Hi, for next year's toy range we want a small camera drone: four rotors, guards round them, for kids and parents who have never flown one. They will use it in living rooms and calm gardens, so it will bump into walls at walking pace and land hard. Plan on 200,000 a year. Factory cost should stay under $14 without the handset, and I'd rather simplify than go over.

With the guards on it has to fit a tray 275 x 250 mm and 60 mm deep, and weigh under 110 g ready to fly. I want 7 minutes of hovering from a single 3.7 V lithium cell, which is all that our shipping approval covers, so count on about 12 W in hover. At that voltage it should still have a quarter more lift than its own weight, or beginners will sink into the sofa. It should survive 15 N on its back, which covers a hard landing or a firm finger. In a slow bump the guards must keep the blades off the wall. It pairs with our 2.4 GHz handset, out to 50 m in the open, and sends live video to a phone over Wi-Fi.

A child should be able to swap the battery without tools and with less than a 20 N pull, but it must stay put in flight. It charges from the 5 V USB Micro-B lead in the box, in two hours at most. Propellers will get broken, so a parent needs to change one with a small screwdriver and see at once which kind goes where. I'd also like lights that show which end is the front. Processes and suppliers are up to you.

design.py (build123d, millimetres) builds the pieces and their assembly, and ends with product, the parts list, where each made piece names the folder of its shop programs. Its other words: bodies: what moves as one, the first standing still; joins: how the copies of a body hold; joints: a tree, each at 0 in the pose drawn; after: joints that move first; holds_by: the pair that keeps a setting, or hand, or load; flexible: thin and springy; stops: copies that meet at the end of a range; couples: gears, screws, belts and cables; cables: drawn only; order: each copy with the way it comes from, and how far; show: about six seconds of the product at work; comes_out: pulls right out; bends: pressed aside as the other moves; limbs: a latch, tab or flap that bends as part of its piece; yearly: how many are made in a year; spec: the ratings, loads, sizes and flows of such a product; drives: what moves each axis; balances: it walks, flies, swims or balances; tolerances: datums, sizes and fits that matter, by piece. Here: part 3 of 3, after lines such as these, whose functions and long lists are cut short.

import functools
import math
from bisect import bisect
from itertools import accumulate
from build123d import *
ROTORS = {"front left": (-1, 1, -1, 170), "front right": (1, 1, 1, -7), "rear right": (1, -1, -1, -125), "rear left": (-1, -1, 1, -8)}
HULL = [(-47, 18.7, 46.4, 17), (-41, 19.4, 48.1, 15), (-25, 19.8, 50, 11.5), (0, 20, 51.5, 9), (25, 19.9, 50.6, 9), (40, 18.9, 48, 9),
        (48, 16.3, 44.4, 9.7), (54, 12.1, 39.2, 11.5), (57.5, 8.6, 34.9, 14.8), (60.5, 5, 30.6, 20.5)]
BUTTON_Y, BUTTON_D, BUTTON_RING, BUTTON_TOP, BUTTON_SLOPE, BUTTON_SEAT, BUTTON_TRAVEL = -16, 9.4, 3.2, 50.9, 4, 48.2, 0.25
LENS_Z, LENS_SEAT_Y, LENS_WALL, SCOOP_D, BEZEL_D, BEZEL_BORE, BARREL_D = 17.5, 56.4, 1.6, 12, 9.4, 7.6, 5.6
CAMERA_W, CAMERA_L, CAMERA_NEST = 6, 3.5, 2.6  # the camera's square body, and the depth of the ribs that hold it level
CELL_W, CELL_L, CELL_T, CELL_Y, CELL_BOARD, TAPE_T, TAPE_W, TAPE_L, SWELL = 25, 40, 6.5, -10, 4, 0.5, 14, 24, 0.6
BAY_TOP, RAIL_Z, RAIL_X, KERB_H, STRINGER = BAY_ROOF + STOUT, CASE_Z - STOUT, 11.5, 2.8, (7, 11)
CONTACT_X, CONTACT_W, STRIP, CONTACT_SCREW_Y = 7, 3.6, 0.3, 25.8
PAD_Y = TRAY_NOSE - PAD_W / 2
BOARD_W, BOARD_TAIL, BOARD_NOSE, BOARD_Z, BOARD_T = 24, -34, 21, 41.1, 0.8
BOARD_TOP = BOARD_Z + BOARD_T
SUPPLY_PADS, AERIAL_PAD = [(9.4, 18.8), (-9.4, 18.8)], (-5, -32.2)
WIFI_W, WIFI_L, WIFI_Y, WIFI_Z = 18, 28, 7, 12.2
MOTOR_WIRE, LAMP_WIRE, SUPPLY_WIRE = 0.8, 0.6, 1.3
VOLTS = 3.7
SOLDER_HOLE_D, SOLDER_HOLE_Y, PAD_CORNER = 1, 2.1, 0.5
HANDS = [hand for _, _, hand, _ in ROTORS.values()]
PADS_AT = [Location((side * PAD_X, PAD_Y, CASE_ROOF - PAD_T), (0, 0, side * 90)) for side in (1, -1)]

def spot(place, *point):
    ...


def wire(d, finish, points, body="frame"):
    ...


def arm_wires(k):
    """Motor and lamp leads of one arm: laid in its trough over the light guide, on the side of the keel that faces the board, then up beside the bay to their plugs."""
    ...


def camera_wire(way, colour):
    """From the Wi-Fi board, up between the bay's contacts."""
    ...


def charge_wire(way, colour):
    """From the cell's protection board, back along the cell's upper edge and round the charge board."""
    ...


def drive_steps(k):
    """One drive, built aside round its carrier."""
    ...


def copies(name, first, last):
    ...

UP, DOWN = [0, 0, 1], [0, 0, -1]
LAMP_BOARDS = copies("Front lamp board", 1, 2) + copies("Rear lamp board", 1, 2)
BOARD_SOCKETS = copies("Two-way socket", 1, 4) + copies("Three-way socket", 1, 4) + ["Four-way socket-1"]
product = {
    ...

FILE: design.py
    # Cell rail, 3.7 V, 3.5 A in hover, 6 A at full throttle and 8 A at the limit (the cell gives 11): cell, protection board, two leads, battery contacts, bay contacts, two leads, flight board J1.
    # Each motor: a low-side MOSFET (Q1 to Q4) with its diode, pull-down and 10 milliohm shunt, through two 0.8 leads in its arm and a two-way plug.
    # A blocked motor would draw 5 A: the processor reads each shunt in every pulse, holds the mean to 1.9 A, and stops all four if one stays at the limit for 0.3 s on less than 60% duty, as only a blocked one does.
    # Each lamp board, 20 mA: Q5, through two 0.6 leads and a three-way plug, which fits no motor's socket.
    # Wi-Fi board, 0.2 A: Q6 in its plus lead, through a four-way plug that also carries the serial line both ways; the camera hangs on it by its flat cable.
    # 2.8 V rail, 40 mA, from the regulator: processor, gyro and accelerometer, barometer and radio, all on the flight board. The throttle is eased to keep the cell rail over 3 V.
    # The button, held for two seconds, wakes the processor and stops it again; the MOSFETs are off unless driven, and pulling the battery cuts everything.
    # A watchdog chip on the flight board resets the processor if its pulse fails for 0.1 s; the pull-downs then hold the MOSFETs off until the button is held again.
    # The processor ends a burst over 1.2 A after 3 s, and then holds each motor's mean to 1.2 A for 10 s.
    # USB rail, 5 V, 0.3 A: the socket under the tail cap, which is open only with the battery out, the charge board, and a three-way plug to the cell and its thermistor.
    "cables": [
        *[lead for k in range(4) for lead in arm_wires(k)],
        *[wire(SUPPLY_WIRE, colour, [(x, y, BOARD_TOP), (x * 0.9, y + 2.6, 44.4), (x * 0.8, y + 7.6, 42.8), (side * CONTACT_X, CONTACT_SCREW_Y + 3.1, BAY_TOP + STRIP)])
          for (x, y), side, colour in zip(SUPPLY_PADS, (1, -1), ("red", "black"))],
        *[wire(SUPPLY_WIRE, colour, [(side * 2, CELL_Y + CELL_L / 2, 30.6), (side * 3, PAD_Y - 0.8, 31.8), spot(pad, 0, SOLDER_HOLE_Y, 0)], "battery")
          for pad, side, colour in zip(PADS_AT, (1, -1), ("red", "black"))],
        *[charge_wire(way, colour) for way, colour in enumerate(("red", "white", "black"))],
        *[camera_wire(way, colour) for way, colour in enumerate(("red", "black", "yellow", "white"))],
        wire(0.3, "#b8742a", [(0, WIFI_Y + WIFI_L / 2, WIFI_Z + 1.4), (0, 22.2, 17.3), (0, 25, 18.8), (0, 36, 18), (0, LENS_SEAT_Y - LENS_WALL - CAMERA_L, LENS_Z)]),  # the camera's flat cable
        wire(LAMP_WIRE, "white", [(*AERIAL_PAD, BOARD_TOP), (-5.8, -30.5, 44.4), (-6.8, -24, 44.9), (-7, -4, 44.9)]),  # the radio's aerial
        wire(LAMP_WIRE, "white", [(0, WIFI_Y - WIFI_L / 2 + 2, WIFI_Z + BOARD_T), (0, -9, 17.5), (0, -20, 20.8), (0, -35, 21.5)]),  # the Wi-Fi aerial
    ],
    # Each motor goes in with its leads folded up beside it; they are laid in the open trough from above, before the arm top closes it.
    # The contacts' two leads and the aerial are soldered into the board from above, on the bench; every other lead is plugged in before the canopy goes on.
    # The battery's contacts are soldered to the cell's short leads in a jig, face down; they go onto the tray's ribs with the cell, and into the cover's fences with the tray.
    "order": [
        {"put": ["Lower shell-1"]},
        {"put": ["Camera bezel-1"], "from": [0, 1, 0], "travel": 20},
        {"put": ["Camera head-1", "Camera lens-1"], "path": [[0, -8, 0], [0, 0, 20]]},
        {"put": ["Foam tape-1"], "from": UP, "travel": 25}, {"put": ["WiFi board-1"], "from": UP, "travel": 25},
        {"put": copies("Light guide A", 1, 2) + copies("Light guide B", 1, 2), "from": UP, "travel": 10},
        {"put": LAMP_BOARDS, "from": UP, "travel": 10},
        *[step for k in range(4) for step in (drive_steps(k), {"put": [f"@drive {k + 1}"], "from": UP, "travel": 40})],
        {"put": copies("Arm top A", 1, 2) + copies("Arm top B", 1, 2), "from": UP, "travel": 30},
        {"put": copies("Short screw", 1, 8), "from": UP, "travel": 20}, {"put": copies("Short screw", 17, 20), "from": DOWN, "travel": 30},
        {"put": copies("Foot", 1, 4), "from": DOWN, "travel": 30}, {"put": copies("Screw", 1, 8), "from": DOWN, "travel": 30},
        {"group": "bay", "steps": [
            {"put": ["Battery bay-1"]}, {"put": copies("Bay contact", 1, 2), "from": UP, "travel": 12}, {"put": copies("Short screw", 15, 16), "from": UP, "travel": 10},
            {"group": "board", "steps": [{"put": ["Flight board-1"]}, {"put": ["Switch body-1", "Switch plunger-1"], "from": UP, "travel": 5}, {"put": BOARD_SOCKETS, "from": UP, "travel": 5}]},
            {"put": ["@board"], "from": UP, "travel": 10}, {"put": copies("Short screw", 13, 14), "from": UP, "travel": 10}, {"put": ["Barometer pad-1"], "from": UP, "travel": 10}]},
        {"put": ["@bay"], "from": UP, "travel": 30},
        {"put": [socket.replace("socket", "plug") for socket in BOARD_SOCKETS], "from": UP, "travel": 10},
        {"group": "canopy", "steps": [{"put": ["Canopy-1"]}, {"put": ["Button-1"], "from": DOWN, "travel": 30}, {"put": ["Light pipe-1"], "from": DOWN, "travel": 30}]},
        {"put": ["@canopy"], "from": UP, "travel": 30}, {"put": copies("Screw", 9, 12), "from": DOWN, "travel": 35},
        {"put": copies("Guard", 1, 2), "from": UP, "travel": 30},
        {"put": copies("Propeller A", 1, 2) + copies("Propeller B", 1, 2), "from": UP, "travel": 20}, {"put": copies("Short screw", 9, 12), "from": UP, "travel": 15},
        {"group": "battery", "steps": [
            {"put": ["Battery cover-1"]},
            {"group": "tray", "steps": [
                {"put": ["Battery tray-1"]}, {"put": ["Foam tape-2"], "from": UP, "travel": 12},
                {"put": ["Cell-1", "Cell protection-1", *copies("Battery contact", 1, 2)], "from": UP, "travel": 12},
                {"group": "charger", "steps": [{"put": ["Charge board-1"]}, {"put": ["Charge socket-1", "Three-way socket-5"], "from": [0, -1, 0], "travel": 5},
                                               {"put": ["Three-way plug-5"], "from": [0, -1, 0], "travel": 5}]},
                {"put": ["@charger"], "from": UP, "travel": 15}]},
            {"put": ["@tray"], "from": DOWN, "travel": 20}, {"put": ["Short screw-21"], "from": DOWN, "travel": 10}]},
        {"put": ["@battery"], "from": [0, -1, 0], "travel": 140},
    ],
    "show": [
        {"move": {"button": BUTTON_TRAVEL}, "seconds": 0.4}, {"light": True, "seconds": 0.3}, {"move": {"button": 0}, "seconds": 0.3},
        {"move": {f"{name} rotor": hand * 720 for name, hand in zip(ROTORS, HANDS)}, "seconds": 2},  # the rotors run up
        {"move": {f"{name} rotor": hand * 2160 for name, hand in zip(ROTORS, HANDS)}, "seconds": 2, "steady": True},  # hover
        {"move": {f"{name} rotor": hand * (3240 if "rear" in name else 2880) for name, hand in zip(ROTORS, HANDS)}, "seconds": 1.2, "steady": True},  # forward: the rear pair runs faster
    ],
    "spec": {"size": [245, 221, 52], "grams": 85, "volts": VOLTS, "watts": 12, "run_hours": 0.12,
             "loads": [{"on": "Canopy-1", "newtons": 15, "way": DOWN, "at": [0, 0, HULL[3][2]]}]},  # a hard landing at 15 g, or a firm finger on its back
}
